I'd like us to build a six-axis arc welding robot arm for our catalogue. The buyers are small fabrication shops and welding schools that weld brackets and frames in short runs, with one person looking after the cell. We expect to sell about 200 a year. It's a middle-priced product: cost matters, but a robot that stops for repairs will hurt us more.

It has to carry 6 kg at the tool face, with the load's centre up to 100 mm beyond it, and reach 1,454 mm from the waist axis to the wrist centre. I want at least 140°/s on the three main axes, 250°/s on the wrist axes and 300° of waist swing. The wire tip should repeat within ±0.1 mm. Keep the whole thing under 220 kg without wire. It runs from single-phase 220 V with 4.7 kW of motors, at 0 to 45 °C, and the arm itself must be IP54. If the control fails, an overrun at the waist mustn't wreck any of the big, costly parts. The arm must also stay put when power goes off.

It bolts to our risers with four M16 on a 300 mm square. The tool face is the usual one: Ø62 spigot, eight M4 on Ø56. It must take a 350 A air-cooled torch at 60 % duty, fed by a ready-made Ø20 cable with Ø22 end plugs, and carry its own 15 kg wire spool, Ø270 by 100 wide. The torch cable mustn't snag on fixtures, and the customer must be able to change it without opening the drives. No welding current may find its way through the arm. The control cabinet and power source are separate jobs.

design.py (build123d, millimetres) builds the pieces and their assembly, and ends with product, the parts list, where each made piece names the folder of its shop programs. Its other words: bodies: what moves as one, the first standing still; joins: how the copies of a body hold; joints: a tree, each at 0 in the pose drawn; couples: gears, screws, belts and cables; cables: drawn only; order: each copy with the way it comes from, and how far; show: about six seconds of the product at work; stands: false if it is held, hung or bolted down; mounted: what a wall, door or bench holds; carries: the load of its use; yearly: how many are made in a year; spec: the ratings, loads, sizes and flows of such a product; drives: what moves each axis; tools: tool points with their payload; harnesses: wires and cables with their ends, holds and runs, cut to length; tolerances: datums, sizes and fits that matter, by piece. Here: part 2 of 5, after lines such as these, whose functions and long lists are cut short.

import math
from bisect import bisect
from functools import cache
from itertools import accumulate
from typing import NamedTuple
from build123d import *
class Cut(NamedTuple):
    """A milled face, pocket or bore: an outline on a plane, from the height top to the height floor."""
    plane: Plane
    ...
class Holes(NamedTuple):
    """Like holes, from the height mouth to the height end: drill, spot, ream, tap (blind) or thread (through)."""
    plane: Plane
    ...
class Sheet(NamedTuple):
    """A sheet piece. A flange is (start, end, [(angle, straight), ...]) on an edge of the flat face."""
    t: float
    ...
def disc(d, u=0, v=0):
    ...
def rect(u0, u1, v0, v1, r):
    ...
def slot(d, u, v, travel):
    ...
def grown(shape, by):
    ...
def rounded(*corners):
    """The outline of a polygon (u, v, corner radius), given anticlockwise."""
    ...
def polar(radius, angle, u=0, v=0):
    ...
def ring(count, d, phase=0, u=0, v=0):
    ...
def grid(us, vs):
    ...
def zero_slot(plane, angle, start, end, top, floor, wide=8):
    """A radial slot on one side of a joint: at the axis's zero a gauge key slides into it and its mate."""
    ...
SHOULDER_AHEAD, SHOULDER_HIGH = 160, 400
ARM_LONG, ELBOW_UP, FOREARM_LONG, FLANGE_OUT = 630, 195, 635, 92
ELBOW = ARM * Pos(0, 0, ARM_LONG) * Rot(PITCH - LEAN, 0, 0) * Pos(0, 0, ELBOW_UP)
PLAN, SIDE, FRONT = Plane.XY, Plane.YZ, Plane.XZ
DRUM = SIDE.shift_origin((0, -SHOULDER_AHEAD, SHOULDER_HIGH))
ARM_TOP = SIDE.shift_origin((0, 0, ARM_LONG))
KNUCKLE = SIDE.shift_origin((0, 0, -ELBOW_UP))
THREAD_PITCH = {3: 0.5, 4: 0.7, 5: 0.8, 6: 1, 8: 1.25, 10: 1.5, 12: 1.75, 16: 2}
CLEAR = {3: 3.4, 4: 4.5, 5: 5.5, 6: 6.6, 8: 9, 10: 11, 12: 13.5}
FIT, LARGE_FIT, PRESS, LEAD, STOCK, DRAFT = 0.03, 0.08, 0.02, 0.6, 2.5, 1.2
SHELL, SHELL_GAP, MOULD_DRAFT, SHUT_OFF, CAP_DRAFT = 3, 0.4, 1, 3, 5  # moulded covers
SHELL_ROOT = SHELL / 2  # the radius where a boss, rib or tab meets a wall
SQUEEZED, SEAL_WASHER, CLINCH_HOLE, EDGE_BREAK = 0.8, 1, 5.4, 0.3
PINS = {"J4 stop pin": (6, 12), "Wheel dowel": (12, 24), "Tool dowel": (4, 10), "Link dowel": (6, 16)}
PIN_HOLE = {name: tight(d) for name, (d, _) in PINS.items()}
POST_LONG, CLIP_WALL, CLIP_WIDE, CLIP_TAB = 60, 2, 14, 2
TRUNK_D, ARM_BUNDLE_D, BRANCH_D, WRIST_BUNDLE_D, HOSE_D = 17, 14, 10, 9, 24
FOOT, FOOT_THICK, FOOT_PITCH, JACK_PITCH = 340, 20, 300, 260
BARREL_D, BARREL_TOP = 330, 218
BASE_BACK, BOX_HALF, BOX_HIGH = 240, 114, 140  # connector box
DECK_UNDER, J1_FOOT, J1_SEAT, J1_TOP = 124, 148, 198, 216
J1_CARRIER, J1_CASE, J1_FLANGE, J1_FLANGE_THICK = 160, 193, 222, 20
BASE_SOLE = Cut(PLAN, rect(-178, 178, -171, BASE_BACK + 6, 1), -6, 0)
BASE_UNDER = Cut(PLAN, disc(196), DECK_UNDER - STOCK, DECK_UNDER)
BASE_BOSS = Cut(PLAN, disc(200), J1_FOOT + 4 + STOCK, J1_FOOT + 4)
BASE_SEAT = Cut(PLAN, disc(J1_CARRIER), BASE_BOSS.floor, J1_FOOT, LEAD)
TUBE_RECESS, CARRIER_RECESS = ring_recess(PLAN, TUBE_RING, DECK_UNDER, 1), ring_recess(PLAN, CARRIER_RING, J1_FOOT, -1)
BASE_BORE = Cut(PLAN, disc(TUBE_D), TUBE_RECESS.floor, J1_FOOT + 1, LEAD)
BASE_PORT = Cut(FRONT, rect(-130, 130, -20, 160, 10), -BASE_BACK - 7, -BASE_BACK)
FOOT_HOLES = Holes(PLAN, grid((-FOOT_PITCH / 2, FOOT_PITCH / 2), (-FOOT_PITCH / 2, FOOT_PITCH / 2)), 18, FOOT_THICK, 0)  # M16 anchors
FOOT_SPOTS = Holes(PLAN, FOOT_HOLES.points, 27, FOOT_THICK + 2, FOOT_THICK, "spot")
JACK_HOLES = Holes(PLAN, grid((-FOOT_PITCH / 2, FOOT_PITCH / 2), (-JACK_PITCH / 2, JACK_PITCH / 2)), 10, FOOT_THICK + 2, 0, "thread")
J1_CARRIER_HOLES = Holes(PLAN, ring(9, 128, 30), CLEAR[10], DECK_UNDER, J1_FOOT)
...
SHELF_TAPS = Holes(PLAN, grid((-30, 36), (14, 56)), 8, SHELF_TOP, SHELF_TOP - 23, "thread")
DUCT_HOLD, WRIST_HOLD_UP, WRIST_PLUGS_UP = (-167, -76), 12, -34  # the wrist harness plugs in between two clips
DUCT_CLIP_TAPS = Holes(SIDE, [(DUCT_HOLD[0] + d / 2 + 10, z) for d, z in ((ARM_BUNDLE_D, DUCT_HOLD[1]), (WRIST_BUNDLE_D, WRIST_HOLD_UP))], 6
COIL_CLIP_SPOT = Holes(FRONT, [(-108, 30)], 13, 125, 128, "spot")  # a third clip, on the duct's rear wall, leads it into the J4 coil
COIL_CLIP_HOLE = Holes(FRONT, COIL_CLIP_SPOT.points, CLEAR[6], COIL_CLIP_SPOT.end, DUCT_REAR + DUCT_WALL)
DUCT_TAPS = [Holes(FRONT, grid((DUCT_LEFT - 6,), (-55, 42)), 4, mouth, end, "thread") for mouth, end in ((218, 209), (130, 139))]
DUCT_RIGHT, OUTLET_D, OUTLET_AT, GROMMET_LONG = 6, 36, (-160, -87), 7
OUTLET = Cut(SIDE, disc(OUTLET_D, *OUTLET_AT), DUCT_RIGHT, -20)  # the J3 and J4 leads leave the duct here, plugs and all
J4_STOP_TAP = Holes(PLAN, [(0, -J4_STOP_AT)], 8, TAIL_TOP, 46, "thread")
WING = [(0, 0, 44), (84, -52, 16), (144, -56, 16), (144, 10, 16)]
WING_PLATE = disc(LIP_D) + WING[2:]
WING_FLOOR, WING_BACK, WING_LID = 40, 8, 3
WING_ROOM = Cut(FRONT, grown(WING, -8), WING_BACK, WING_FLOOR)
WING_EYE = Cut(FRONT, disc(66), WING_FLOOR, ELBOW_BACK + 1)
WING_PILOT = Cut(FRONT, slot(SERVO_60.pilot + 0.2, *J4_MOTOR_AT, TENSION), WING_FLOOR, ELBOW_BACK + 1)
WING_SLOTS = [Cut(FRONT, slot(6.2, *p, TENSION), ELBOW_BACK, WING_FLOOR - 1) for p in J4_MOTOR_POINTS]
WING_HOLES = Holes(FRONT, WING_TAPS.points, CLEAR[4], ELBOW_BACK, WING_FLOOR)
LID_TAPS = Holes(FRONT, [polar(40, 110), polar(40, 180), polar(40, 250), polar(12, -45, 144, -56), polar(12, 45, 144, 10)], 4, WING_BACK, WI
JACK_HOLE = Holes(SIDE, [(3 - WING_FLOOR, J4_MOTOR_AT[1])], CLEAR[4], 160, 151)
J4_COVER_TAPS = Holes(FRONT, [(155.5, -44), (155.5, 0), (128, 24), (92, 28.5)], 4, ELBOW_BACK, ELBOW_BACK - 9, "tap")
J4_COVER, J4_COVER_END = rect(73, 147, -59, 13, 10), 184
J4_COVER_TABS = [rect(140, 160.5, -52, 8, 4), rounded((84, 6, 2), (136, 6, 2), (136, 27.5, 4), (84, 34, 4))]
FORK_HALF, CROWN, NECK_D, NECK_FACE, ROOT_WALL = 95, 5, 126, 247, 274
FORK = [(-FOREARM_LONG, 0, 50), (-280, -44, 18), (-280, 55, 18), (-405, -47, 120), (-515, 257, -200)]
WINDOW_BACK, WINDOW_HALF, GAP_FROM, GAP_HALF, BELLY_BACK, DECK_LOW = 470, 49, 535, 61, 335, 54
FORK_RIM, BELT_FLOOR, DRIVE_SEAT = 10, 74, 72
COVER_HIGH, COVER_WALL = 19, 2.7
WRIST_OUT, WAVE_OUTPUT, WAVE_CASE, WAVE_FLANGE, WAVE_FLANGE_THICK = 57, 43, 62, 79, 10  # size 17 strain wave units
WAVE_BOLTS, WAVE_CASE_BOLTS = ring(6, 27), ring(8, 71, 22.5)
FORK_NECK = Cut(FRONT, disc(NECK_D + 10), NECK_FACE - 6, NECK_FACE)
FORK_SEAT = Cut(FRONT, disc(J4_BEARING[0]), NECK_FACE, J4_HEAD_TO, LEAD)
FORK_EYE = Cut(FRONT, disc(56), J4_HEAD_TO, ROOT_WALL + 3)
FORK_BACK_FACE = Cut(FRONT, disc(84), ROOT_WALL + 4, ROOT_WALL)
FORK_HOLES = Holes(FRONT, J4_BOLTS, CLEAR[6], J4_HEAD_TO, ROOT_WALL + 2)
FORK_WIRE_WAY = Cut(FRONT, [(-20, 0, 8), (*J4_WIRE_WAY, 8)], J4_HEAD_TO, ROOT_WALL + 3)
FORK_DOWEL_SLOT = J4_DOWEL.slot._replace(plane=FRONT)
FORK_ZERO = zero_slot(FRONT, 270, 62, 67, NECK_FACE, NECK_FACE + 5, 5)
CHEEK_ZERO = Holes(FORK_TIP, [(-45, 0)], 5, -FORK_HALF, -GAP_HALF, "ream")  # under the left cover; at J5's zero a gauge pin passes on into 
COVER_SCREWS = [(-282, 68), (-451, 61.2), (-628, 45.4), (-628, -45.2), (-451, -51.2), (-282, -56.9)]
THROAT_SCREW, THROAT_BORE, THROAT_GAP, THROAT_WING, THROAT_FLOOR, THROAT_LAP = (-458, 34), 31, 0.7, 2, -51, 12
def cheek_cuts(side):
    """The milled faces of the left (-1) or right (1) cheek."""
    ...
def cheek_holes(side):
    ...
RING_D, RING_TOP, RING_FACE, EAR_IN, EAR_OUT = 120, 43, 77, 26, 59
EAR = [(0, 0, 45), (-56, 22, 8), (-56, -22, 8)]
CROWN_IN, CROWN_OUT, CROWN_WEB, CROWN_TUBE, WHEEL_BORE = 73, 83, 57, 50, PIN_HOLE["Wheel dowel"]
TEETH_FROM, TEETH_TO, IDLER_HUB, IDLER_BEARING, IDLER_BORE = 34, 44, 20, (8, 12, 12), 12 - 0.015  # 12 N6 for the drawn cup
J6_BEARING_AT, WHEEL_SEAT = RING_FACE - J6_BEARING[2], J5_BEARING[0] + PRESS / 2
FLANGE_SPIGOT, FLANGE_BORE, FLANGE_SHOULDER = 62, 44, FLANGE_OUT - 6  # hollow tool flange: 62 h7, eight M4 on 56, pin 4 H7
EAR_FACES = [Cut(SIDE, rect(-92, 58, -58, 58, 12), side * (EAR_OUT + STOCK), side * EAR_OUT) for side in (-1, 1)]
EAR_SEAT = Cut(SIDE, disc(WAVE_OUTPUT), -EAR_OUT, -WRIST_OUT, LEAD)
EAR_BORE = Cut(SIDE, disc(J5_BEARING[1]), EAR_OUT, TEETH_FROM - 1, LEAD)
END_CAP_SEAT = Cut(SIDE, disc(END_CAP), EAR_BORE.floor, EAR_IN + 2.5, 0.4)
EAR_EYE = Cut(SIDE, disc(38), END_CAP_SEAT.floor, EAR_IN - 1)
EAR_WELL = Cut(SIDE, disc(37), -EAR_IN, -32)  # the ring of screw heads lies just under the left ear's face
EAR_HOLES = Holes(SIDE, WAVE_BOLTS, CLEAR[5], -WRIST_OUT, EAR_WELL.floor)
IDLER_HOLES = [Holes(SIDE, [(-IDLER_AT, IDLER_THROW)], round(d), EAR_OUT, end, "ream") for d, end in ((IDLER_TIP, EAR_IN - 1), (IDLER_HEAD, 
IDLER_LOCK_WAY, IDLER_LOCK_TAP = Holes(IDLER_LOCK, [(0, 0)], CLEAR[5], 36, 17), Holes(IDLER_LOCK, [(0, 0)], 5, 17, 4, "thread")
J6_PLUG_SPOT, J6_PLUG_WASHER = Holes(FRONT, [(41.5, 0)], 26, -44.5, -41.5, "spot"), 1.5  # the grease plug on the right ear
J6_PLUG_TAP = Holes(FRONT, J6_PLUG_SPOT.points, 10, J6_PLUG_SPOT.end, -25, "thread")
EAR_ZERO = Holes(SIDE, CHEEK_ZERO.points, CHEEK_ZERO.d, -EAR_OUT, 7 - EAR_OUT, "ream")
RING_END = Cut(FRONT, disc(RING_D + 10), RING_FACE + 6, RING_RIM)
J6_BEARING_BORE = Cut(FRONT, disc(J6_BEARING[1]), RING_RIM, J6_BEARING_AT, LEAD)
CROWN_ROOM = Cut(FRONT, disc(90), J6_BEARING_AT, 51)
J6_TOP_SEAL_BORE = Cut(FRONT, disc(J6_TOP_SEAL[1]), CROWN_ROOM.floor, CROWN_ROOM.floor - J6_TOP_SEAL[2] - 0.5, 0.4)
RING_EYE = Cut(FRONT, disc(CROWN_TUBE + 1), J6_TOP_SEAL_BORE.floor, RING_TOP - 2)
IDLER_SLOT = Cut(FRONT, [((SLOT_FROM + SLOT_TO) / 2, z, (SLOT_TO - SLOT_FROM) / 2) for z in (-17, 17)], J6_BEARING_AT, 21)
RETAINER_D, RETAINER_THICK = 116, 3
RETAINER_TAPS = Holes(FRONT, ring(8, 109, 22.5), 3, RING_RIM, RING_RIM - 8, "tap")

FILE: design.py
RETAINER_HOLES = Holes(PLAN, RETAINER_TAPS.points, CLEAR[3], RING_FACE + RETAINER_THICK, RING_FACE)
RETAINER_ZERO = zero_slot(PLAN, 180, 50, 54, FLANGE_SHOULDER - 1, FLANGE_SHOULDER - 5, 5)
J6_WHEEL_SPOTS = Holes(PLAN, WAVE_BOLTS, 9.5, TEETH_FROM, TEETH_FROM + 5.5, "spot")
J6_WHEEL_HOLES = Holes(PLAN, WAVE_BOLTS, CLEAR[5], J6_WHEEL_SPOTS.end, WRIST_OUT)
CROWN_END, CROWN_NECK, CROWN_SHOULDER = J6_BEARING_AT + 3, CROWN_TUBE + 0.4, 79
CROWN_HOLES = Holes(PLAN, ring(6, 59), CLEAR[4], CROWN_WEB, CROWN_END)
CROWN_TAPS = Holes(PLAN, CROWN_HOLES.points, 4, CROWN_END + 0.3, CROWN_END + 7.5, "tap")
TOOL_TAPS = Holes(PLAN, ring(8, 56, 22.5), 4, FLANGE_OUT, FLANGE_OUT - 9, "tap")
TOOL_PIN, TOOL_PIN_OUT = Holes(PLAN, [(0, 27)], PINS["Tool dowel"][0], FLANGE_OUT, FLANGE_OUT - 6, "ream"), 5.5

# Torch
ADAPTER_D, ADAPTER_FROM, ADAPTER_TO = 100, FLANGE_OUT - 4, 101
ADAPTER_SPOTS = Holes(PLAN, TOOL_TAPS.points, 8, ADAPTER_TO, ADAPTER_TO - 4.5, "spot")
ADAPTER_HOLES = Holes(PLAN, TOOL_TAPS.points, CLEAR[4], ADAPTER_SPOTS.end, FLANGE_OUT)
ADAPTER_PIN = Holes(PLAN, TOOL_PIN.points, PIN_HOLE["Tool dowel"], ADAPTER_TO, FLANGE_OUT - 1, "ream")
SENSOR_TAPS = Holes(PLAN, ring(10, 86, 18), 5, ADAPTER_TO, ADAPTER_FROM, "thread")
ADAPTER_ZERO = zero_slot(PLAN, 180, 50, 54, ADAPTER_FROM, ADAPTER_FROM + 4, 5)
TORCH_CABLE_D, TORCH_PLUG_D, TORCH_PLUG_LONG, PLUG_NOSE, PLUG_NOSE_LONG = 20, 22, 12, 16, 14  # the cable's end plugs pass the sleeve and the throat
SENSOR_FLANGE, SENSOR_RING, TORCH_FROM, NUT_FROM, COLLAR_FROM, NECK_FROM = 5, 120, 146, 255, 292, 313
# The swivel's case is screwed into the hollow sensor and carries the torch; its core reaches back through the sensor to the cable
SENSOR_BORE, SWIVEL_THREAD, SWIVEL_TO, TORCH_THREAD, CORE_FROM = 35, 30, 208, 24, FLANGE_SHOULDER + TORCH_PLUG_LONG
SWIVEL_SOCKET, SENSOR_OUTLET = (Plane((-r, 0, z), (0, 0, 1), (-1, 0, 0)) for r, z in ((31, 192), (33, 133)))
NECK_STRAIGHT, NECK_RADIUS, NECK_BEND, NECK_TUBE, NOZZLE_FROM, NOZZLE_TO, STICK_OUT = 358, 60, 35, 16, 22, 84, 12
GAS_WAY = 6  # shielding gas and wire pass through the torch
NECK_END = Pos(0, -NECK_RADIUS, NECK_STRAIGHT) * Rot(NECK_BEND, 0, 0) * Pos(0, NECK_RADIUS, 0)

# Wire feeder, in the elbow's frame
FEEDER_X, FEEDER_HALF, FEEDER_FRONT, FEEDER_LONG, FEEDER_HIGH = 58, 86, 78, 170, 240
ROOF_HALF, ROOF_SLOPE, FEEDER_SHEET, DECK_THICK = 50, 40, 2, 10
FEEDER_FLOOR = SHELF_TOP + DECK_THICK
FEEDER = ELBOW * Pos(FEEDER_X, FEEDER_FRONT + FEEDER_LONG / 2, FEEDER_FLOOR)
EAVES = FEEDER_HIGH - (FEEDER_HALF - ROOF_HALF) * math.tan(math.radians(ROOF_SLOPE))
FEEDER_ROWS = (11 - FEEDER_LONG / 2, FEEDER_LONG / 2 - 11)  # screws in the end walls' flanges
WALL_SCREW_X, WALL_SCREW_HIGH, HINGE_AT = (-34, 34), (30, 180), (-38, 38)
DRIVE_FEET = grid((-26, 40), (-54, 54))
WIRE_LINE, HOSE_INLET, GAS_INLET, CONTROL_INLET = (-FEEDER_X, -FEEDER_FLOOR), (-50, 32), (-20, 22), (-16, 50)  # (x, z) of the wire, and of the inlets for current, gas and control
CURRENT_STUD, WIRE_STUD, BUSH_WALL = 32, 14, 3  # what is live passes the walls in nylon bushes
SENSOR_SOCKET_AT, SENSOR_SOCKET_D = (62, 172), 16
TONGUE_CLIP_TAPS = Holes(PLAN, grid((-18,), (218, 254)), 6, DECK_THICK, 0, "thread")  # two clips on a tongue of the deck take the hose's weight, bending and twist
DECK_HOLES = [(x - FEEDER_X, y - FEEDER_FRONT - FEEDER_LONG / 2) for x, y in SHELF_TAPS.points]
DECK_WALL_TAPS = Holes(PLAN, grid((8, 60), FEEDER_ROWS), 4, DECK_THICK, 0, "thread")
DECK_DRIVE_TAPS = Holes(PLAN, DRIVE_FEET, 6, DECK_THICK, 0, "thread")
DECK = Sheet(DECK_THICK, rounded((-104, -163, 8), (-6, -163, 8), (-6, -87, 8), (86, -87, 3), (86, 87, 3), (-6, 87, 20), (-6, 263, 5), (-54, 263, 5), (-54, 87, 20),
                                 (-86, 87, 3), (-86, -66, 8), (-104, -90, 8)),
             holes=[Holes(PLAN, DECK_HOLES, CLEAR[8], DECK_THICK, 0), DECK_WALL_TAPS, DECK_DRIVE_TAPS, TONGUE_CLIP_TAPS])
ROOF_SCREWS, HINGE_LEAF, HINGE_SCREW = grid(WALL_SCREW_X, FEEDER_ROWS), 3, 11
ROOF = Sheet(FEEDER_SHEET, rect(1.5 - ROOF_HALF, ROOF_HALF - 1.5, -FEEDER_LONG / 2, FEEDER_LONG / 2, 2), [disc(CLEAR[4], *p) for p in ROOF_SCREWS],
             holes=[Holes(PLAN, grid((HINGE_SCREW - ROOF_HALF,), HINGE_AT), CLINCH_HOLE, FEEDER_SHEET, 0)])

# Wire spool
SPOOL_AT, SPOOL_FACE, SPOOL_COVER_D, SPOOL_SEAM, SPOOL_OUT, SPOOL_RIM = (170, 503), 168, 292, 46, 152, 12
SPOOL_D, SPOOL_WIDE, SPOOL_BORE, SPOOL_FROM = 270, 100, 52, 20
SPOOL_WALLS, SPOOL_RIMS = {"dish": 2.3, "lid": 2.1}, {"dish": 2.3, "lid": 2.4}  # as they thin in forming
SPOOL_BOLTS, SPOOL_RIM_BOLTS = ring(3, 56, 90), ring(4, SPOOL_COVER_D + SPOOL_RIM + 1, 45)
LATCH_COLLAR = 5.5  # the lid's hole, into which a latch is pressed
# The wire leaves the coil upward on a tangent, through a window in the lid, to a guide on the strap: within 12 degrees from full to empty
GUIDE_AT, STRAP_WIDE, STRAP_THICK = (-85, 160, SPOOL_FROM + SPOOL_WIDE / 2), 25, 5
GUIDE_THREAD, GUIDE_NOSE, GUIDE_EYE = 16, 15, 10  # the wire is live: it touches only the ceramic eye and the plastic body
WIRE_WINDOW = Cut(FRONT, rect(GUIDE_AT[0] - 18, GUIDE_AT[0] + 16, SPOOL_SEAM + 6, SPOOL_SEAM + 45, 6.5), -130, -96)
SPOOL_ARM_THICK, SPOOL_ARM_BEND, SPOOL_ARM_KNEE = 8, 45, 386


# ---------------------------------------------------------------- Features
def string(shape):
    """Where the string meets each circle of an outline: (first point, middle, last point, radius, degrees turned)."""
    normals = [math.degrees(math.atan2(b[1] - a[1], b[0] - a[0]) - math.acos((a[2] - b[2]) / math.dist(a[:2], b[:2])))
               for a, b in zip(shape, shape[1:] + shape[:1])]
    arcs = []
    for (u, v, r), arrives, leaves in zip(shape, normals[-1:] + normals, normals):
        turn = (leaves - arrives) % 360 - 360 * (r < 0)
        arcs.append((*(polar(r, arrives + turn * k, u, v) for k in (0, 0.5, 1)), r, turn))
    return arcs


def sketch(plane, shape, height=0):
    with BuildSketch(plane.offset(height)) as drawn:
        if len(shape) == 1:
            with Locations(shape[0][:2]):
                Circle(shape[0][2])
        else:
            arcs = string(shape)
            with BuildLine():
                for (first, middle, last, r, _), following in zip(arcs, arcs[1:] + arcs[:1]):
                    if r:
                        ThreePointArc(first, middle, last)
                    Line(last, following[0])
            make_face()
    return drawn.sketch


def pad(plane, shape, start, end, mode=Mode.ADD):
    """Extrudes an outline between two heights."""
    extrude(sketch(plane, shape, start), end - start, dir=plane.z_dir, mode=mode)


def drafted(plane, shape, start, end, edge=0, draft=DRAFT):
    """An extrusion that narrows by its draft toward the end, where its edge is rounded."""
    with BuildPart() as part:
        loft([sketch(plane, shape, start), sketch(plane, grown(shape, -abs(end - start) * math.tan(math.radians(draft))), end)], ruled=True)
        if edge:
            fillet(part.faces().sort_by(Axis(plane.origin, plane.z_dir * (end - start)))[-1].edges(), edge)
    return part.part


def turned(plane, profile, mode=Mode.ADD):
    """Revolves corners (diameter, height[, radius]) about the plane's normal."""
    corners = [(c[0] / 2, c[1], c[2] if len(c) > 2 else 0) for c in profile]
    if sum(a[0] * b[1] - a[1] * b[0] for a, b in zip(corners, corners[1:] + corners[:1])) < 0:
        corners.reverse()
    revolve(sketch(Plane(plane.origin, plane.x_dir, -plane.y_dir), rounded(*corners)), Axis(plane.origin, plane.z_dir), mode=mode)


def steps(*rows):
    """The profile of a stepped round: height, diameter, height, diameter, ..., height."""
    return [(d, h) for d, low, high in zip(rows[1::2], rows[0::2], rows[2::2]) for h in (low, high)]


def barrel(outside, inside=None, plane=PLAN, mode=Mode.ADD):
    """Revolves what lies between an outside and an inside profile; without the latter it is solid."""
    turned(plane, outside + (inside or [(0, outside[0][1]), (0, outside[-1][1])])[::-1], mode)


def ridge(plane, height, half, way):
    """Drafts a cast end face both ways from the parting at x = 0; it has that height at its sides."""
    crest = height + way * half * math.tan(math.radians(DRAFT))
    corners = [(-2 * half, 2 * height - crest, 0), (0, crest, 0), (2 * half, 2 * height - crest, 0), (2 * half, crest + 9 * way, 0), (-2 * half, crest + 9 * way, 0)]
    pad(Plane(plane.origin, plane.x_dir, -plane.y_dir), corners[::way], -2 * half, 2 * half, Mode.SUBTRACT)


def blend(part, radius, *places):
    """Fillets the run of hollow edges that passes nearest to each place."""
    for place in places:
        normals = {}
        for face in part.faces():
            for edge in face.edges():
                normals.setdefault(edge, []).append(face.normal_at(edge @ 0.5))
        hollow = [e for e, n in normals.items() if n[0].get_angle(n[-1]) > 12 and part.part.is_inside(e @ 0.5 + (n[0] - n[1]).normalized() * 0.3)]
        run = [min(hollow, key=lambda e: e.distance_to(place))]
        for edge in run:
            run += [e for e in hollow if e not in run and min((e @ i - edge @ j).length for i, j in grid((0, 1), (0, 1))) < 0.01]
        fillet(run, radius)


def mill(*cuts):
    for cut in cuts:
        way = math.copysign(1, cut.floor - cut.top)
        if cut.lead:
            u, v, r = cut.shape[0]
            wall = [(2 * (r + cut.lead), cut.top), (2 * r, cut.top + way * cut.lead), (2 * r, cut.floor)]
            barrel(wall, plane=cut.plane.shift_origin(cut.plane.from_local_coords((u, v, 0))), mode=Mode.SUBTRACT)
        else:
            pad(cut.plane, cut.shape, cut.top - way, cut.floor, Mode.SUBTRACT)


def mill_round(cut, wide=10):
    """Mills round the outside of an outline, which is left as a spigot."""
    band = sketch(cut.plane, grown(cut.shape, wide), cut.floor) - sketch(cut.plane, cut.shape, cut.floor)
    extrude(band, cut.top - cut.floor, dir=cut.plane.z_dir, mode=Mode.SUBTRACT)


def seats(holes, grip=0):
    """A place at each hole, grip above its mouth, with z pointing out of the work."""
    out = math.copysign(1, holes.mouth - holes.end)
    return [holes.plane.location * Pos(u, v, holes.mouth + out * grip) * Rot(90 - 90 * out, 0, 0) for u, v in holes.points]


def floor_of(cut, lift=0):
    """The place in the middle of a round seat, lift above its floor."""
    return cut.plane.location * Pos(*cut.shape[0][:2], cut.floor + math.copysign(lift, cut.top - cut.floor))


def pilot(holes):
    """The drill that goes before a tap or reamer: diameter, and depth to its shoulder."""
    depth = abs(holes.end - holes.mouth)
    if holes.kind == "ream":
        return round(holes.d - (0.2 if holes.d < 13 else 0.5), 1), depth + 1
    return round(holes.d - THREAD_PITCH[holes.d] + 0.01, 1), depth + 2 * THREAD_PITCH[holes.d]


def drill(*patterns):
    for holes in patterns:
        wall = steps(0, holes.d, -abs(holes.end - holes.mouth))
        with BuildPart(mode=Mode.PRIVATE) as hole:
            if holes.kind in ("tap", "ream"):
                d, depth = pilot(holes)
                turned(PLAN, [(0, 0), *wall, (d, wall[-1][1]), (d, -depth), (0, -depth - d / 2 / math.tan(math.radians(70)))])
            else:
                barrel(wall)
        add([place * hole.part for place in seats(holes)], mode=Mode.SUBTRACT)


def threads(*patterns):
    return [{"male": False, "d": h.d, "pitch": THREAD_PITCH[h.d], "from": list(h.plane.from_local_coords((u, v, h.mouth))), "to": list(h.plane.from_local_coords((u, v, h.end)))}
            for h in patterns for u, v in h.points]


def section(x, y0, y1, half, fullness):
    """A section of a sculpted link: a superellipse whose halves lean in from the parting by the draft."""
    edges = []
    for high in (half, -half):
        lean = math.tan(math.radians(1.5)) * half
        turns = [k * math.pi / 400 for k in range(401)]
        rise = [abs(math.sin(t)) ** (2 / fullness) if 0 < k < 400 else 0 for k, t in enumerate(turns)]
        fine = [Vector(x, (y0 + y1) / 2 + ((y1 - y0) / 2 - lean * r) * math.copysign(abs(math.cos(t)) ** (2 / fullness), math.cos(t)), high * r) for t, r in zip(turns, rise)]
        run = [0, *accumulate((b - a).length for a, b in zip(fine, fine[1:]))]
        spots = [(bisect(run, s := run[-1] * k / 16) - 1, s) for k in range(1, 16)]
        points = [fine[0], *(fine[i] + (fine[i + 1] - fine[i]) * ((s - run[i]) / (run[i + 1] - run[i])) for i, s in spots), fine[-1]]
        ways = [Vector(0, -lean, way * high).normalized() * (run[-1] / 16) for way in (1, -1)]
        edges.append(Edge.make_spline(points, ways, parameters=list(range(17)), scale=False))
    return Wire(edges)


def even(rows):
    """Rows at even steps, on curves that pass through the given ones and never overshoot them."""
    gaps = [math.hypot(b[0] - a[0], max(abs(v - u) for u, v in zip(a[1:4], b[1:4]))) for a, b in zip(rows, rows[1:])]
    rates = [[(v - u) / h for u, v in zip(a, b)] for a, b, h in zip(rows, rows[1:], gaps)]
    slopes = [rates[0], *([2 * p * q / (p + q) if p * q > 0 else 0 for p, q in zip(a, b)] for a, b in zip(rates, rates[1:])), rates[-1]]
    out, count = [], min(max(round(sum(gaps) / 20), 10), 40)
    for i in range(count):
        s, k = i * sum(gaps) / (count - 1), 0
        while k < len(gaps) - 1 and s > gaps[k]:
            s, k = s - gaps[k], k + 1
        t, h = s / gaps[k], gaps[k]
        out.append([(1 + 2 * t) * (1 - t) ** 2 * a + t * (1 - t) ** 2 * h * p + t * t * (3 - 2 * t) * b + t * t * (t - 1) * h * q
                    for a, b, p, q in zip(rows[k], rows[k + 1], slopes[k], slopes[k + 1])])
    return out


def sculpted(rows, pull):
    """A smooth loft up z through the rows, parted square to the pull."""
    return Solid.make_loft([Plane((0, 0, 0), (0, 0, 1), pull) * section(*row) for row in even(rows)])


def fold(sheet):
    """Builds a sheet piece: the flat face, its cut-outs, the flanges and the holes drilled after bending."""
    pad(PLAN, sheet.shape, 0, sheet.t)
    for start, end, bends in sheet.flanges:
        edge = Vector(start) - Vector(end)
        plane = Plane(Vector(end), Vector(0, 0, 1).cross(edge), edge)
        with BuildSketch(plane, mode=Mode.PRIVATE) as profile:
            with BuildLine():
                tips = []
                for lift in (0, sheet.t):
                    here, heading = Vector(0, lift), 0
                    for angle, straight in bends:
                        radius = sheet.r + (sheet.t - lift if angle > 0 else lift)
                        here = JernArc(here, polar(1, heading), radius, angle) @ 1
                        heading += angle
                        here = PolarLine(here, straight, heading) @ 1
                    tips.append(here)
                Line(*tips)
                Line((0, 0), (0, sheet.t))
            make_face()
        extrude(profile.sketch, edge.length, dir=edge.normalized())
    for shape in sheet.cutouts:
        pad(PLAN, shape, 0, sheet.t, Mode.SUBTRACT)
    drill(*sheet.holes)


def gear_teeth(module, teeth, start, end, thinning):
    """Cuts 20 degree involute gaps, leaving a tooth on +x."""
    pitch = module * teeth / 2
    base, root, tip = pitch * math.cos(math.radians(20)), pitch - 1.25 * module, pitch + module + 0.2
    unwound = lambda r: math.degrees(math.tan(a := math.acos(min(base / r, 1))) - a)
    half_gap = lambda r: 90 / teeth + math.degrees(thinning / 2 / pitch) + unwound(r) - unwound(pitch)
    radii = [max(base, root) + (tip - max(base, root)) * k / 4 for k in range(5)]
    with BuildSketch(mode=Mode.PRIVATE) as gap:
        with BuildLine():
            flanks = [Spline([polar(r, side * half_gap(r)) for r in radii]) for side in (-1, 1)]
            Line(flanks[0] @ 1, flanks[1] @ 1)
            Polyline(flanks[0] @ 0, *([polar(root, side * half_gap(root)) for side in (-1, 1)] if root < base else []), flanks[1] @ 0)
        make_face()
    gaps = [Pos(0, 0, start) * Rot(0, 0, 360 * (k + 0.5) / teeth) * gap.face() for k in range(teeth)]
    extrude(gaps, end - start, dir=(0, 0, 1), mode=Mode.SUBTRACT)


def keyway(servo):
    """DIN 6885 keyway in a hub on that motor's shaft."""
    return rect(0, servo.shaft / 2 + servo.key / 2 - 0.2, -servo.key / 2, servo.key / 2, 0)


# ---------------------------------------------------------------- Castings
def stop_lug(tap, shape, start, end, by=0, edge=2):
    """The lug behind a buffer, drafted from start to end along x; it has that outline at the buffer's middle."""
    seat, behind = tap.plane.origin, tap.plane.z_dir * tap.end
    plane = Plane((0, seat.Y, seat.Z), (0, behind.Y, behind.Z), (math.copysign(1, -tap.end), 0, 0))
    return drafted(plane, grown(shape, by + (start - seat.X) * math.tan(math.radians(DRAFT))), start * plane.z_dir.X, end * plane.z_dir.X, edge)


@cache
def base_skin():
    """The base as its pattern shapes it, with machining stock."""
    half, waist = FOOT / 2, 150
    lug = [(waist, 88, 14), (half, 112, 12), (half, half, 18), (112, half, 12), (88, waist, 14)]
    with BuildPart() as part:
        turned(PLAN, [(0, -STOCK), (BARREL_D + 8, -STOCK), (BARREL_D, BARREL_TOP, 2), (315, BARREL_TOP, 2), (310, GUTTER, 8),
                      (196, GUTTER, 6), (186, BASE_BOSS.top), (0, BASE_BOSS.top)])
        foot = rounded(*[(*tuple(Vector(x, y).rotate(Axis.Z, 90 * k))[:2], r) for k in range(4) for x, y, r in lug])
        add(drafted(PLAN, foot, -STOCK, FOOT_SPOTS.mouth, edge=3))
        add(drafted(PLAN, rect(-BOX_HALF - 3, BOX_HALF + 3, 110, BASE_BACK + 5.5, 8), -STOCK, BOX_HIGH, edge=2))
        add(drafted(PLAN, J1_STOP_BLOCK, GUTTER - 3, J1_STOP_TOP, edge=1.2))
        blend(part, 4, (half, -half, 0), (-half, -half, 0), (half, half, 0))
        fillet([part.edges().sort_by_distance((x, J1_STOP_RADIUS, GUTTER))[0] for x in (-9, 9)], 2.5)
    return part.part


@cache
def base_room():
    with BuildPart() as part:
        turned(PLAN, [(0, -STOCK), (316, -STOCK), (312, 134, 12), (206, 134, 6), (190, BASE_UNDER.top), (44, BASE_UNDER.top), (42, BASE_BOSS.top), (0, BASE_BOSS.top)])
        pad(FRONT, rect(-96, 96, 14, 126, 8), -100, -BASE_BACK - 10)
        add(drafted(PLAN, GALLERY_RIB, GUTTER, DECK_UNDER - 2, edge=5), mode=Mode.SUBTRACT)
    return part.part


def make_base():
    with BuildPart() as part:
        add(base_skin())
        add(base_room(), mode=Mode.SUBTRACT)
        mill(BASE_SOLE, FLOOR_RECESS, BASE_UNDER, BASE_BOSS, BASE_SEAT, TUBE_RECESS, CARRIER_RECESS, BASE_BORE, BASE_PORT, BASE_ZERO, J1_DOWEL.slot)
        drill(FOOT_SPOTS, FOOT_HOLES, JACK_HOLES, *DRAIN_HOLES, BASE_FIXTURE_HOLES, FLOOR_PLATE_TAPS, J1_CARRIER_HOLES, TUBE_TAPS, BASE_POST_TAP, PANEL_TAPS)
        drill(GALLERY, GALLERY_TAP, GALLERY_MOUTH)
    return part.part


@cache
def turntable_skin():
    with BuildPart() as part:
        turned(PLAN, [(0, J1_SEAT - 7), (289, J1_SEAT - 7), (296, 220, 3), (BARREL_D, 221, 2), *SKIRT_BEAD, (256, 270, 20), (0, 275)])
        pad(PLAN, J1_PIN_SWELL, J1_SEAT - 7, 225)
        ridge(PLAN, J1_SEAT - STOCK, 145, -1)
        barrel([(DRUM_D - 4, DRUM_MOUTH.top), (DRUM_D, 0), (DRUM_D - 4.4, DRUM_END.top)], plane=DRUM)
        add(sculpted(PEDESTAL, (1, 0, 0)))
        blend(part, 6, (0, -SHOULDER_AHEAD - DRUM_D, SHOULDER_HIGH))
        loft([sketch(SIDE, *row) for row in GUSSET], ruled=True)
        for side in (-1, 1):
            add(drafted(SIDE, PAD, 0, side * PAD_HALF, edge=3))
        add(drafted(SIDE, UPSTAND, UPSTAND_IN, UPSTAND_FACE.top))
        pad(SIDE, rect(10, 114, 240, PAD_TOP - 1, 2), 80, UPSTAND_IN + 1)
        add([stop_lug(tap, shape, start, DRUM_MOUTH.top) for tap, shape, start in zip(J2_BUFFER_TAPS, (FOOT_LUG, BUTTRESS), (0, BUTTRESS_IN))])
        add(stop_lug(J2_BUFFER_TAPS[0], FOOT_LUG, 0, 20))
    return part.part


@cache
def turntable_rooms():
    """The J1 gear room, and the drum with the pedestal under it."""
    with BuildPart() as gears:
        turned(PLAN, [(0, 186), (J1_CASE - 5, 186), (J1_CASE - 5, 220), (232, 220, 3), (244, 208, 4), (274, 208, 4), (280, 231, 6), (308, 231, 4),
                      (308, 243, 4), (250, 260, 10), (108, 260, 4), (98, TURN_BOSS.top), (56, TURN_BOSS.top), (56, 290), (0, 290)])
        pad(PLAN, disc(64, 0, J1_MOTOR_BACK), PINION_FLOOR, 250)
        pad(PLAN, disc(70, 0, J1_MOTOR_BACK), 244, 290)
        for point in J1_MOTOR_TAPS.points:
            pad(PLAN, disc(20, *point), 255, 262, Mode.SUBTRACT)
        pad(PLAN, J1_PIN_BOSS, 205, J1_PIN_HOLE.end + 8, Mode.SUBTRACT)
    with BuildPart() as drum:
        add(sculpted(PEDESTAL_ROOM, (1, 0, 0)))
        barrel(steps(-110, DRUM_D - 4, 30), plane=DRUM, mode=Mode.SUBTRACT)
        barrel([(182, -112), (182, J2_SEAT - STOCK), (145, J2_SEAT - STOCK), (145, -35), (180, -35, 5), (180, -15, 5), (48, -15), (48, J2_MOTOR_FACE.top),
                (182, J2_MOTOR_FACE.top, 3), (182, 130)], plane=DRUM)
        pad(FRONT, rect(24, 66, SHOULDER_HIGH - 24, SHOULDER_HIGH + 24, 12), 90, 48)  # window for the J2 leads
    return gears.part, drum.part

def make_turntable():
    with BuildPart() as part:
        add(turntable_skin())
        add(list(turntable_rooms()), mode=Mode.SUBTRACT)
        mill(TURN_UNDER, TURN_SEAT, TURN_BOSS, TURN_BEARING, TURN_RELIEF, *TURN_PADS, TURN_SEAL, J1_PILOT, *TURN_ZEROS)
        mill(DRUM_MOUTH, J2_SEAT_FACE, J2_SEAT_BORE, J2_REGISTER, DRUM_END, J2_MOTOR_FACE, J2_PILOT, J2_SEAL_BORE, UPSTAND_FACE, MARK_FLAT)
        mill_round(DRUM_NECK)
        drill(J1_CASE_TAPS, J1_PIN_HOLE, J1_MOTOR_TAPS, HOOD_TAPS, STAY_TAPS, HOSE_STAY_TAPS, TURN_FIXTURE_HOLES, J1_GREASE_TAP)
        drill(J2_CASE_TAPS, *J2_BUFFER_TAPS, J2_MOTOR_TAPS, SPOOL_TAPS, *J2_CAP_TAPS, J2_GREASE_TAP, MARK_TAPS)
    return part.part


@cache
def arm_body():
    return sculpted(ARM_ROWS, (0, 1, 0))


@cache
def upper_arm_skin():
    low, high = (face.floor + 2 for face in ARM_FACES)
    with BuildPart() as part:
        add(arm_body())
        add(sculpted(ARM_RIB, (0, 1, 0)))
        with BuildPart():
            turned(SIDE, [(0, low + 3), (196, low + 3), (196, low - 12, 3), (130, low - 44), (0, low - 44)])
            ridge(SIDE, low, 98, 1)
        with BuildPart():
            turned(ARM_TOP, [(0, high + 3), (136, high + 3), (136, high - 16, 3), (100, high - 32), (0, high - 32)])
            ridge(ARM_TOP, high, 68, 1)
        for tip, z, way, faces in ((J2_LUG_TIP, J2_STOP_RADIUS, -1, J2_LUG_FACES), (J3_LUG_TIP, ARM_LONG - J3_STOP_RADIUS, 1, J3_LUG_FACES)):
            add([drafted(Plane((tip, 0, z), (1, 0, 0), (0, way, 0)), ARM_LUG, 0, way * y) for y in faces])
        for point in HOSE_TAPS.points:
            add(drafted(FRONT, disc(26, *point), -40, HOSE_TAPS.mouth, edge=1.5, draft=5))
    return part.part


@cache
def upper_arm_room():
    with BuildPart() as part:
        add(sculpted(ARM_ROOM, (0, 1, 0)))
        for well in ARM_WELLS:
            d = 2 * well.shape[0][2] + 8
            turned(well.plane, [(0, well.floor - STOCK), (d, well.floor - STOCK, 3), (d, -250), (0, -253)])
    return part.part


def make_upper_arm():
    with BuildPart() as part:
        add(upper_arm_skin())
        add(upper_arm_room(), mode=Mode.SUBTRACT)
        mill(*ARM_FACES, *ARM_SEATS, *ARM_RECESSES, *ARM_WELLS, *BOOT_SEATS, *ARM_ZEROS, J2_DOWEL.slot, J3_DOWEL.slot)
        drill(J2_OUT_HOLES, J3_OUT_HOLES, SHOULDER_CAP_TAPS, ELBOW_CAP_TAPS, J2_CLIP_TAP, J3_CLIP_TAP, J2_INLET, J3_INLET, ARM_EARTH_TAP, HOSE_TAPS)
    return part.part


@cache
def elbow_skin():
    with BuildPart() as part:
        turned(FRONT, [(0, ELBOW_BACK - 5), (LIP_D, ELBOW_BACK - STOCK), (LIP_D, 62, 2), (TAIL_D, 65, 2), (TAIL_D, ELBOW_STEP - 9, 3), (NOSE_D, ELBOW_STEP - 7, 3),
                       (NOSE_D, ELBOW_NOSE + STOCK), (0, ELBOW_NOSE + 5)])
        add([drafted(SIDE, DUCT, 0, DUCT_END.top), drafted(SIDE, DUCT, 0, DUCT_RIGHT, edge=3)])
        add([drafted(SIDE, WEB, 0, -24, edge=3), drafted(SIDE, WEB, 0, DUCT_RIGHT - 1, edge=3)])
        add([drafted(KNUCKLE, KNUCKLE_BOSS, 0, face.top) for face in (J3_SEAT_FACE, J3_MOTOR_FACE)])
        add([drafted(SIDE, SHELF, 0, end, edge=3) for end in SHELF_ENDS])
        blend(part, 4, (-24, -70, -ELBOW_UP))
        blend(part, 2, (-24, -170, NOSE_D / 2))
        add([drafted(SIDE, shape, 0, side * half, edge=2) for shape, half in TAIL_PADS for side in (-1, 1)])
        add([stop_lug(tap, KNUCKLE_LUG, 0, end) for tap in J3_BUFFER_TAPS for end in (KNUCKLE_LUG_END, 3)])
    return part.part


@cache
def elbow_rooms():
    """The J4 bore with the cable duct, and the J3 bore."""
    with BuildPart() as duct:
        pad(SIDE, grown(DUCT, -DUCT_WALL), DUCT_END.top, -2)
        for y, z in DUCT_CLIP_TAPS.points:
            pad(SIDE, slot(18, y + 8, z, 8), DUCT_END.top, DUCT_LEFT + 6, Mode.SUBTRACT)
        barrel([(86, 30), (86, 88), (106, 90, 4), (106, 124, 4), (COIL_ROOM, 130, 4), (COIL_ROOM, 208, 5), (100, 212), (100, 250)], plane=FRONT)
        pad(PLAN, disc(18, *J4_STOP_TAP.points[0]), 47.5, 58, Mode.SUBTRACT)
    with BuildPart() as knuckle:
        barrel([(105, J3_SEAT_FACE.top), (105, -32), (120, -30, 4), (120, -12, 5), (40, -12), (40, J3_MOTOR_FACE.top)], plane=KNUCKLE)
    return duct.part, knuckle.part


def make_elbow_housing():
    with BuildPart() as part:
        add(elbow_skin())
        add(list(elbow_rooms()), mode=Mode.SUBTRACT)
        mill(ELBOW_REAR, J4_SEAT_BORE, J4_THROAT, ELBOW_FRONT, J4_BEARING_BORE, DUCT_END, SHELF_FACE, OUTLET)
        mill(J3_FLANGE_ROOM, J3_SEAT_FACE, J3_SEAT_BORE, J3_REGISTER, J3_MOTOR_FACE, J3_PILOT, J3_SEAL_BORE, *ELBOW_ZEROS)
        mill_round(DUCT_NECK)
        drill(J4_CASE_TAPS, J4_RING_TAPS, WING_TAPS, J3_CASE_TAPS, *J3_BUFFER_TAPS, J3_MOTOR_TAPS, J3_GREASE_TAP, SHELF_TAPS, DUCT_CLIP_TAPS, *DUCT_TAPS, J4_STOP_TAP)
        drill(COIL_CLIP_SPOT, COIL_CLIP_HOLE)
    return part.part


def make_belt_housing():
    with BuildPart() as part:
        pad(FRONT, WING, WING_BACK, ELBOW_BACK)
        pad(FRONT, WING_PLATE, WING_FLOOR, ELBOW_BACK)
        mill(WING_ROOM, WING_EYE, WING_PILOT, *WING_SLOTS)
        drill(WING_HOLES, LID_TAPS, JACK_HOLE, J4_COVER_TAPS)
    return part.part


@cache
def forearm_skin():
    out = FORK_HALF + STOCK
    with BuildPart() as part:
        turned(FRONT, [(0, NECK_FACE - 5), (NECK_D, NECK_FACE - 5), (NECK_D - 2, 282), (0, 282)])
        ridge(FRONT, NECK_FACE - STOCK, NECK_D / 2, -1)
        for side in (-1, 1):
            loft([sketch(SIDE, grown(FORK, CROWN)), sketch(SIDE, grown(FORK, 0.65 * CROWN), side * out / 2), sketch(SIDE, FORK, side * out)])
        blend(part, 3, (0, -NECK_FACE, NECK_D / 2))
        for side in (-1, 1):
            add(drafted(SIDE, rounded((-428, 62, 2), (-350, 62, 2), (-350, 75, 4), (-422, 81, 4)), 0, side * 26, edge=1.2))  # pad for a level
            add(drafted(SIDE, grown(FORK, 0.7 - FORK_RIM), side * out, side * BELT_FLOOR, edge=3, draft=2), mode=Mode.SUBTRACT)
            pocket = rounded((-524, -36, 8), (-444, -38, 8), (-444, 48, 8), (-524, 38, 8))
            add(drafted(SIDE, pocket, side * BELT_FLOOR, side * (WINDOW_HALF + 8), edge=3, draft=2), mode=Mode.SUBTRACT)
    return part.part


@cache
def forearm_room():
    """The open fork, the throat under the top deck and the room for the wrist motors."""
    side = [(GAP_HALF, -720, 0), (GAP_HALF, -GAP_FROM - 6, 8), (WINDOW_HALF, -GAP_FROM + 6, 8), (WINDOW_HALF, -WINDOW_BACK, 3)]
    with BuildPart() as part:
        pad(PLAN, rounded((0, -723, 0), *side, (0, 2 - WINDOW_BACK, 0), *[(-x, y, r) for x, y, r in side[::-1]]), -110, 110)
        pad(PLAN, rounded((-WINDOW_HALF, -500, 0), (WINDOW_HALF, -500, 0), (WINDOW_HALF, -BELLY_BACK, 3), (0, 2 - BELLY_BACK, 0), (-WINDOW_HALF, -BELLY_BACK, 3)), -110, DECK_LOW)
        with BuildPart() as motors:
            pad(SIDE, rounded((-432, -49, 8), (-ROOT_WALL - 2, -53, 8), (-ROOT_WALL - 2, 67, 8), (-432, 66, 8)), -64, 64)
            fillet(motors.faces().filter_by(Axis.X).edges(), 4)
    return part.part


def make_forearm():
    with BuildPart() as part:
        add(forearm_skin())
        add(forearm_room(), mode=Mode.SUBTRACT)
        mill(FORK_NECK, FORK_SEAT, FORK_EYE, FORK_BACK_FACE, FORK_WIRE_WAY, FORK_ZERO, FORK_DOWEL_SLOT)
        drill(FORK_HOLES, CHEEK_ZERO)
        for side in (-1, 1):
            mill(*cheek_cuts(side).values())
            drill(*cheek_holes(side).values())
    return part.part


@cache
def wrist_skin():
    with BuildPart() as part:
        turned(FRONT, [(0, RING_TOP - 2), (RING_D, RING_TOP + 1, 6), (RING_D, RING_FACE + 5), (0, RING_FACE + 5)])
        ridge(FRONT, RING_FACE + STOCK, RING_D / 2, 1)
        add([drafted(SIDE, EAR, 0, face.top, edge=5) for face in EAR_FACES])
    return part.part


@cache
def wrist_room():
    with BuildPart() as part:
        pad(PLAN, rounded((-EAR_IN, -RING_TOP, 4), (0, -RING_TOP - 1, 0), (EAR_IN, -RING_TOP, 4), (EAR_IN, 70, 0), (0, 71, 0), (-EAR_IN, 70, 0)), -90, 90)
        turned(FRONT, [(0, 30), (44, 30), (44, 54, 2), (84, 54, 3), (84, 105), (0, 107)])
    return part.part


def make_wrist_frame():
    with BuildPart() as part:
        add(wrist_skin())
        add(wrist_room(), mode=Mode.SUBTRACT)
        mill(*EAR_FACES, EAR_SEAT, EAR_BORE, END_CAP_SEAT, EAR_EYE, EAR_WELL, RING_END, J6_BEARING_BORE, CROWN_ROOM, J6_TOP_SEAL_BORE, RING_EYE, IDLER_SLOT)
        drill(EAR_HOLES, EAR_ZERO, *IDLER_HOLES, IDLER_LOCK_WAY, IDLER_LOCK_TAP, J6_PLUG_SPOT, J6_PLUG_TAP, RETAINER_TAPS)
    return part.part


# ---------------------------------------------------------------- Covers
class Moulding(NamedTuple):
    """A moulded cover: its outside, what the core and a slide keep free, and the holes drilled afterwards."""
    hull: Part
    room: Part
    holes: list = []
    slides: list = []


def moulded(cover):
    with BuildPart() as part:
        add(cover.hull)
        add([cover.room, *cover.slides], mode=Mode.SUBTRACT)
        drill(*cover.holes)
    return part.part


def rib(plane, shape, tip, wall):
    """A boss or rib that stands on a moulded wall below it, with its root rounded."""
    with BuildPart() as part:
        add(drafted(plane, shape, tip, wall, draft=-MOULD_DRAFT))
        pad(plane, grown(shape, SHELL), wall, wall - SHELL)
        blend(part, SHELL_ROOT, plane.origin)
    return part.part


def shoulder_motor_cap():
    with BuildPart() as hull:
        turned(PLAN, [(0, CAP_END), (104, CAP_END, 5), (CAP_D - 7, CAP_END - 34, 6), (CAP_D - 0.2, DRUM_END.floor), (CAP_D + 0.2, DRUM_RIGHT), (0, DRUM_RIGHT)])
    with BuildPart() as room:
        turned(PLAN, [(0, DRUM_RIGHT), (DRUM_SPIGOT + 2 * SHELL_GAP, DRUM_RIGHT), (DRUM_SPIGOT + SHELL_GAP, DRUM_END.floor + 1), (CAP_D - 13, CAP_END - 35.5, 3),
                      (102, CAP_END - SHELL, 2), (0, CAP_END - SHELL)])
    return Moulding(hull.part, room.part, [Holes(Plane(DRUM.location.inverse() * taps.plane.location), taps.points, CLEAR[4], CAP_D / 2 + 0.1, DRUM_SPIGOT / 2 - 1) for taps in J2_CAP_TAPS])


def funnel(name, start=None, beyond=0, wall=0, height=BOOT_FLOOR):
    """The plan of a boot at a height, outside or inside its wall: from its neck, or from a start measured at the mouth, to beyond the mouth."""
    flare, inset = math.radians(BOOT_FLARE), wall + (BOOT_FLOOR - height) * math.tan(math.radians(SHUT_OFF))  # its sides lean with the cap's notch
    sides = [[(u, side * ((u - BOOT_POINT) * math.tan(flare) - inset / math.cos(flare)), 0) for u in (reach + start if start else BOOT_NECK + 2 * wall, reach + beyond)]
             for side, reach in zip((-1, 1), BOOT_REACH[name])]
    return sides[0] + sides[1][::-1]


def boot(name):  # it is slit along its floor to go on, and glued into its seat; the slit isn't drawn
    with BuildPart() as hull:
        loft([sketch(PLAN, funnel(name, beyond=5, height=height), height) for height in (BOOT_ROOF, BOOT_FLOOR)], ruled=True)
        pad(PLAN, funnel(name), BOOT_ROOF, BOOT_FLOOR, Mode.INTERSECT)
    with BuildPart() as room:
        loft([sketch(PLAN, funnel(name, beyond=2, wall=BOOT_WALL, height=height), height) for height in (BOOT_ROOF + BOOT_WALL, BOOT_FLOOR - BOOT_WALL)], ruled=True)
        pad(SIDE, disc(ARM_BUNDLE_D), 0, 2 * BOOT_NECK)
    return Moulding(hull.part, room.part)


def arm_cap(name, taps, shape, inner, outer):
    """A teardrop cap that sits on the upper arm's skin, over the bolts and the harness clip."""
    post, roof, plane = taps.mouth - POST_LONG, outer + SHELL, BOOT_PLANE[name]
    with BuildPart() as hull:
        add(drafted(taps.plane, shape, inner, outer, edge=10, draft=CAP_DRAFT))
        add([drafted(taps.plane, disc(12.6, *p), post - CAP_FLOOR, outer, draft=-MOULD_DRAFT) for p in taps.points], mode=Mode.SUBTRACT)
    with BuildPart() as room:
        add(drafted(taps.plane, grown(shape, -SHELL), inner, roof, edge=7, draft=CAP_DRAFT))
        if name == "shoulder":  # the deeper cap bears on its boot with a lintel
            add(rib(plane, grown(funnel(name, start=-2.7, beyond=-2.1), 0.5), BOOT_ROOF, roof - plane.origin.X), mode=Mode.SUBTRACT)
        notch = rounded(*[(u, v, 3) for u, v, _ in funnel(name, beyond=30)])
        add(drafted(plane, notch, BOOT_FLOOR + 5, BOOT_ROOF + 0.3, draft=SHUT_OFF))
        add(arm_body().moved(Pos(-1, 0, 0)))
        add([rib(taps.plane, disc(17, *p), post, roof) for p in taps.points], mode=Mode.SUBTRACT)
        for point in taps.points:
            pad(taps.plane, disc(CLEAR[6], *point), post + 1, post - CAP_FLOOR - 1)
    return Moulding(hull.part, room.part)


def shoulder_cap():
    return arm_cap("shoulder", SHOULDER_CAP_TAPS, SHOULDER_CAP, SHOULDER_CAP_IN, SHOULDER_CAP_OUT)


def elbow_cap():
    return arm_cap("elbow", ELBOW_CAP_TAPS, ELBOW_CAP, ELBOW_CAP_IN, ELBOW_CAP_OUT)


def cable_cover():
    inside = grown(DUCT_NECK.shape, SHELL_GAP)
    hull = drafted(SIDE, grown(inside, SHELL), DUCT_LEFT, DUCT_COVER_LEFT, edge=8, draft=MOULD_DRAFT)
    with BuildPart() as room:
        add(drafted(SIDE, inside, DUCT_LEFT, DUCT_COVER_LEFT + SHELL, edge=5, draft=MOULD_DRAFT))
        pad(PLAN, [(-174, DUCT_HOLD[0], 11), (-125, DUCT_HOLD[0], 14)], -110, -90)  # the harness comes in here
    return Moulding(hull, room.part, [Holes(FRONT, taps.points, CLEAR[4], taps.mouth + math.copysign(SHELL + 1, taps.mouth - taps.end), taps.mouth) for taps in DUCT_TAPS])


def roll_motor_cover():
    box = drafted(FRONT, J4_COVER, ELBOW_BACK, J4_COVER_END, edge=8, draft=MOULD_DRAFT)
    tabs = Part() + [drafted(FRONT, tab, ELBOW_BACK, ELBOW_BACK + 2 * SHELL) for tab in J4_COVER_TABS]
    with BuildPart() as hull:
        add(box)
        pad(FRONT, grown(J4_COVER, 25), ELBOW_BACK, ELBOW_BACK + SHELL)  # a flange, of which the tabs stay
        blend(hull, SHELL_ROOT, seats(J4_COVER_TAPS)[0].position)
        add([box, hull.part & tabs], mode=Mode.REPLACE)
        drill(Holes(FRONT, J4_COVER_TAPS.points, CLEAR[4], ELBOW_BACK + SHELL, ELBOW_BACK))
    with BuildPart() as room:
        add(drafted(FRONT, grown(J4_COVER, -SHELL), ELBOW_BACK, J4_COVER_END - SHELL, edge=5, draft=MOULD_DRAFT))
        add(drafted(FRONT, rect(50, 141, -80, -43.5, 8), ELBOW_BACK, J4_COVER_END - 6, draft=SHUT_OFF))  # clears the motor's sockets
    return Moulding(hull.part, room.part)


def waist_hood():
    with BuildPart() as hull:
        add(drafted(PLAN, HOOD, PAD_TOP, HOOD_TOP, edge=10, draft=MOULD_DRAFT))
        add([drafted(PLAN, slot(13, x - math.copysign(4, x), y, 4), PAD_TOP, PAD_TOP + SHELL) for x, y in HOOD_TAPS.points])
        drill(Holes(PLAN, HOOD_TAPS.points, CLEAR[4], PAD_TOP + SHELL, PAD_TOP))
    with BuildPart() as room:
        add(drafted(PLAN, grown(HOOD, -SHELL), PAD_TOP, HOOD_TOP - SHELL, edge=7, draft=MOULD_DRAFT))
        pad(DRUM, disc(DRUM_D + 3), -100, 100)
        pad(SIDE, rounded((-120, 270, 0), (-37, 270, 0), (-38, 286, 3), (-50, 292, 3), (-55, 404, 0), (-120, 404, 0)), -100, 100)
        pad(SIDE, rounded((-60, 270, 0), (-12, 270, 0), (-13, 284, 2), (-60, 284, 0)), -100, -60)  # over the pad's raw corner
    with BuildPart() as slide:
        pad(SIDE, slot(22, -32, ARM_HOLD[1], 30), -2 * HOOD_HALF, 8 - HOOD_HALF)  # the harness leaves here
        notch = rounded((-110, 376, 2), (-58, 376, 2), (-30, 434, 10), (-28, HOOD_TOP + 8, 2), (-110, HOOD_TOP + 8, 2))  # round the J2 buttress
        add(drafted(SIDE, notch, BUTTRESS_IN + 2, -2 * HOOD_HALF, draft=-MOULD_DRAFT))
    return Moulding(hull.part, room.part, slides=[slide.part])


def make_shoulder_motor_cap():
    return moulded(shoulder_motor_cap())


def make_shoulder_cap():
    return moulded(shoulder_cap())


def make_elbow_cap():
    return moulded(elbow_cap())


def make_shoulder_boot():
    return moulded(boot("shoulder"))


def make_elbow_boot():
    return moulded(boot("elbow"))


def make_cable_cover():
    return moulded(cable_cover())


def make_roll_motor_cover():
    return moulded(roll_motor_cover())


def make_waist_hood():
    return moulded(waist_hood())

def make_throat():
    """Closes the motor room from below and in front, and leads the torch cable past the motors. Its wings lap the cheeks, and its lip the belly."""
    half, front, knee, back, top = WINDOW_HALF - THROAT_GAP, 2 - WINDOW_BACK, -358, THROAT_LAP - BELLY_BACK, DECK_LOW - THROAT_GAP
    face = [(front, top, 0), (front, 17, 6), (knee, THROAT_FLOOR, 6), (back, THROAT_FLOOR, 0)]
    inside = [(back, THROAT_FLOOR + SHELL, 0), (knee + 1, THROAT_FLOOR + SHELL, 3), (front + SHELL, 18.7, 3), (front + SHELL, top, 0)]
    wing = rounded((-442, 2.5, 0), (-442, -58, 4), (-BELLY_BACK - 4, -58, 1), (-BELLY_BACK - 4, THROAT_FLOOR + 1, 0), (knee + 1, THROAT_FLOOR + 1, 0))
    with BuildPart() as part:
        pad(FRONT, disc(J4_TUBE_BORE - 0.6), J4_HEAD_TO - 10, -front)
        pad(SIDE, rounded((-500, top, 0), (-500, -70, 0), *[(y + 1, z + 1, r) for y, z, r in face[2::-1]]), -half, half, Mode.SUBTRACT)
        pad(SIDE, rounded(*face, *inside), -half, half)
        for side in (-1, 1):
            pad(SIDE, wing, side * (half - THROAT_WING), side * half)
            pad(SIDE, rect(front + 1, THROAT_SCREW[0] + 7, THROAT_SCREW[1] - 7, THROAT_SCREW[1] + 7, 1), side * 28, side * (WINDOW_HALF - 0.2))
            drill(Holes(SIDE, [THROAT_SCREW], 3.3, side * WINDOW_HALF, side * 32))
        pad(FRONT, disc(THROAT_BORE), J4_HEAD_TO - 10, WINDOW_BACK, Mode.SUBTRACT)
    return part.part


def cover_dome(wall):
    """The dome of a forearm cover, outside (0) or inside (its wall)."""
    return drafted(PLAN, grown(FORK, -9 - wall), 0, COVER_HIGH - wall, edge=7 - wall, draft=4)


def make_right_cover():
    with BuildPart() as part:
        pad(PLAN, FORK, 0, COVER_WALL)
        add(cover_dome(0))
        add(cover_dome(COVER_WALL), mode=Mode.SUBTRACT)
        drill(Holes(PLAN, COVER_SCREWS, CLEAR[4], COVER_WALL, 0))
    return part.part


def make_left_cover():
    with BuildPart() as part:
        mirror(make_right_cover(), Plane.XY)
    return part.part


def spool_dome(name, wall):
    """The dish or the lid of the spool cover, outside (0) or inside (its wall)."""
    return drafted(PLAN, disc(SPOOL_COVER_D - 2 * wall), SPOOL_SEAM, wall if name == "dish" else SPOOL_OUT - wall, edge=20 - wall, draft=3)


def spool_shell(name, way):
    wall = SPOOL_WALLS[name]
    with BuildPart() as part:
        pad(PLAN, disc(SPOOL_COVER_D + 2 * SPOOL_RIM), SPOOL_SEAM, SPOOL_SEAM + way * SPOOL_RIMS[name])
        add(spool_dome(name, 0))
        blend(part, 1.5, (0, 0, SPOOL_SEAM))
        add(spool_dome(name, wall), mode=Mode.SUBTRACT)
        drill(*spool_holes(name))
        if name == "lid":
            mill(WIRE_WINDOW)
    return part.part


def spool_holes(name):
    wall = SPOOL_RIMS[name]
    if name == "dish":
        return [Holes(PLAN, SPOOL_RIM_BOLTS, CLEAR[4], SPOOL_SEAM, SPOOL_SEAM - wall), Holes(PLAN, SPOOL_BOLTS, CLEAR[8], 0, wall)]
    return [Holes(PLAN, SPOOL_RIM_BOLTS, LATCH_COLLAR, SPOOL_SEAM, SPOOL_SEAM + wall)]


def make_spool_dish():
    return spool_shell("dish", -1)


def make_spool_lid():
    return spool_shell("lid", 1)


# ---------------------------------------------------------------- Sheet pieces
def feeder_wall(cutouts, spans):
    """An end wall; the flange on its right stands over those spans of its height."""
    t = FEEDER_SHEET
    half, low, top = FEEDER_HALF - 3 * t, 2 * t, FEEDER_HIGH - 3 * t
    edges = [((-26, low), (72, low)), *[((half, a), (half, b)) for a, b in spans], ((44, top), (-44, top)), ((-half, 200), (-half, 22))]
    return Sheet(t, rounded((-half, low, 0), (half, low, 0), (half, EAVES + 2, 0), (ROOF_HALF + 3, top, 0), (-ROOF_HALF - 3, top, 0), (-half, EAVES + 2, 0)),
                 cutouts, [(*edge, [(90, 14)]) for edge in edges], r=t)


def end_wall(front):
    """The feeder's front or rear wall; the front one is seen from behind."""
    way, inset, t = -1 if front else 1, FEEDER_LONG / 2 - FEEDER_ROWS[1], FEEDER_SHEET
    current, wire = CURRENT_STUD + 2 * BUSH_WALL, WIRE_STUD + 2 * BUSH_WALL
    if front:
        wall = feeder_wall([disc(d, -x, z) for d, (x, z) in ((current, WIRE_LINE), (SENSOR_SOCKET_D + 0.4, SENSOR_SOCKET_AT))], [(20, 46), (98, 200)])
    else:
        wall = feeder_wall([disc(wire, *WIRE_LINE), disc(current, *HOSE_INLET), disc(13, *GAS_INLET), disc(20, *CONTROL_INLET)], [(22, 200)])
    (x0, low), (x1, _), bends = wall.flanges[0]
    holes = [Holes(FRONT, [(way * x, inset) for x, _ in DECK_WALL_TAPS.points[::2]], CLEAR[4], 0, -t),
             Holes(FRONT, grid(WALL_SCREW_X, (inset,)), CLINCH_HOLE, t - FEEDER_HIGH, 2 * t - FEEDER_HIGH),
             Holes(SIDE, grid(WALL_SCREW_HIGH, (inset,)), CLINCH_HOLE, way * (FEEDER_HALF - t), way * (FEEDER_HALF - 2 * t)),
             Holes(SIDE, grid(WALL_SCREW_HIGH[:1], (inset,)), CLINCH_HOLE, way * (t - FEEDER_HALF), way * (2 * t - FEEDER_HALF))]
    return wall._replace(flanges=[(*sorted([(way * x0, low), (way * x1, low)]), bends), *wall.flanges[1:]], holes=holes)


def side_wall(door):
    """The feeder's fixed right side, or its door on the left."""
    t, half, angle = FEEDER_SHEET, FEEDER_LONG / 2, 90 - ROOF_SLOPE
    setback = 2 * t * math.tan(math.radians(angle / 2))
    slope = (FEEDER_HALF - ROOF_HALF) / math.cos(math.radians(ROOF_SLOPE))
    roof = Plane(Pos(0, EAVES, 0) * Rot(angle, 0, 0))
    return Sheet(t, rounded((-half, 0.5, 2), (half, 0.5, 2), (half, EAVES - setback, 0), (-half, EAVES - setback, 0)),
                 [disc(CLEAR[4], *p) for p in grid(FEEDER_ROWS, WALL_SCREW_HIGH[:2 - door])],
                 [((half, EAVES - setback), (-half, EAVES - setback), [(angle, slope - setback - 0.6)])],
                 [Holes(roof, grid(HINGE_AT, (slope - HINGE_SCREW,)), CLINCH_HOLE, 0, t)] * door, t)


def spool_arm():
    """A cranked plate from the turntable's upstand out to the spool."""
    t, r, angle = SPOOL_ARM_THICK, 10, math.radians(SPOOL_ARM_BEND)
    crank = SPOOL_FACE - t - DRUM_RIGHT
    slope = (crank - (2 * r + t) * (1 - math.cos(angle))) / math.sin(angle)
    rise = (2 * r + t) * math.sin(angle) + slope * math.cos(angle)
    y0, y1, knee = SPOOL_AT[0] - 45, SPOOL_AT[0] + 45, SPOOL_ARM_KNEE
    return Sheet(t, rounded((8, 322, 10), (y1, 322, 16), (y1, knee, 0), (y0, knee, 0), (y0, knee - 8, 4), (8, knee - 8, 10)),
                 [disc(CLEAR[10], *p) for p in SPOOL_TAPS.points],
                 [((y1, knee), (y0, knee), [(SPOOL_ARM_BEND, slope), (-SPOOL_ARM_BEND, SPOOL_AT[1] + 46 - knee - rise)])],
                 [Holes(PLAN, [(SPOOL_AT[0] + u, SPOOL_AT[1] + v) for u, v in SPOOL_BOLTS], CLEAR[8], crank + t, crank)], r)


def guide_strap():
    """Rises from the spindle's screws behind the spool arm, and reaches over the cover with the wire guide."""
    t, (u, v, w) = STRAP_THICK, GUIDE_AT
    left, right, knee, back = u - STRAP_WIDE / 2, u + STRAP_WIDE / 2, v - t, SPOOL_ARM_THICK + t
    return Sheet(t, rounded((-40, -27, 10), (46, -27, 10), (8, 46, 10), (right, 120, 20), (right, knee, 0), (left, knee, 0), (left, 108, 30), (-40, 44, 20)),
                 [disc(CLEAR[8], *p) for p in SPOOL_BOLTS], [((right, knee), (left, knee), [(90, SPOOL_OUT + back - 2 * t)])],
                 [Holes(FRONT, [(u, w + back)], GUIDE_THREAD, -v - t, -v, "thread")], t)
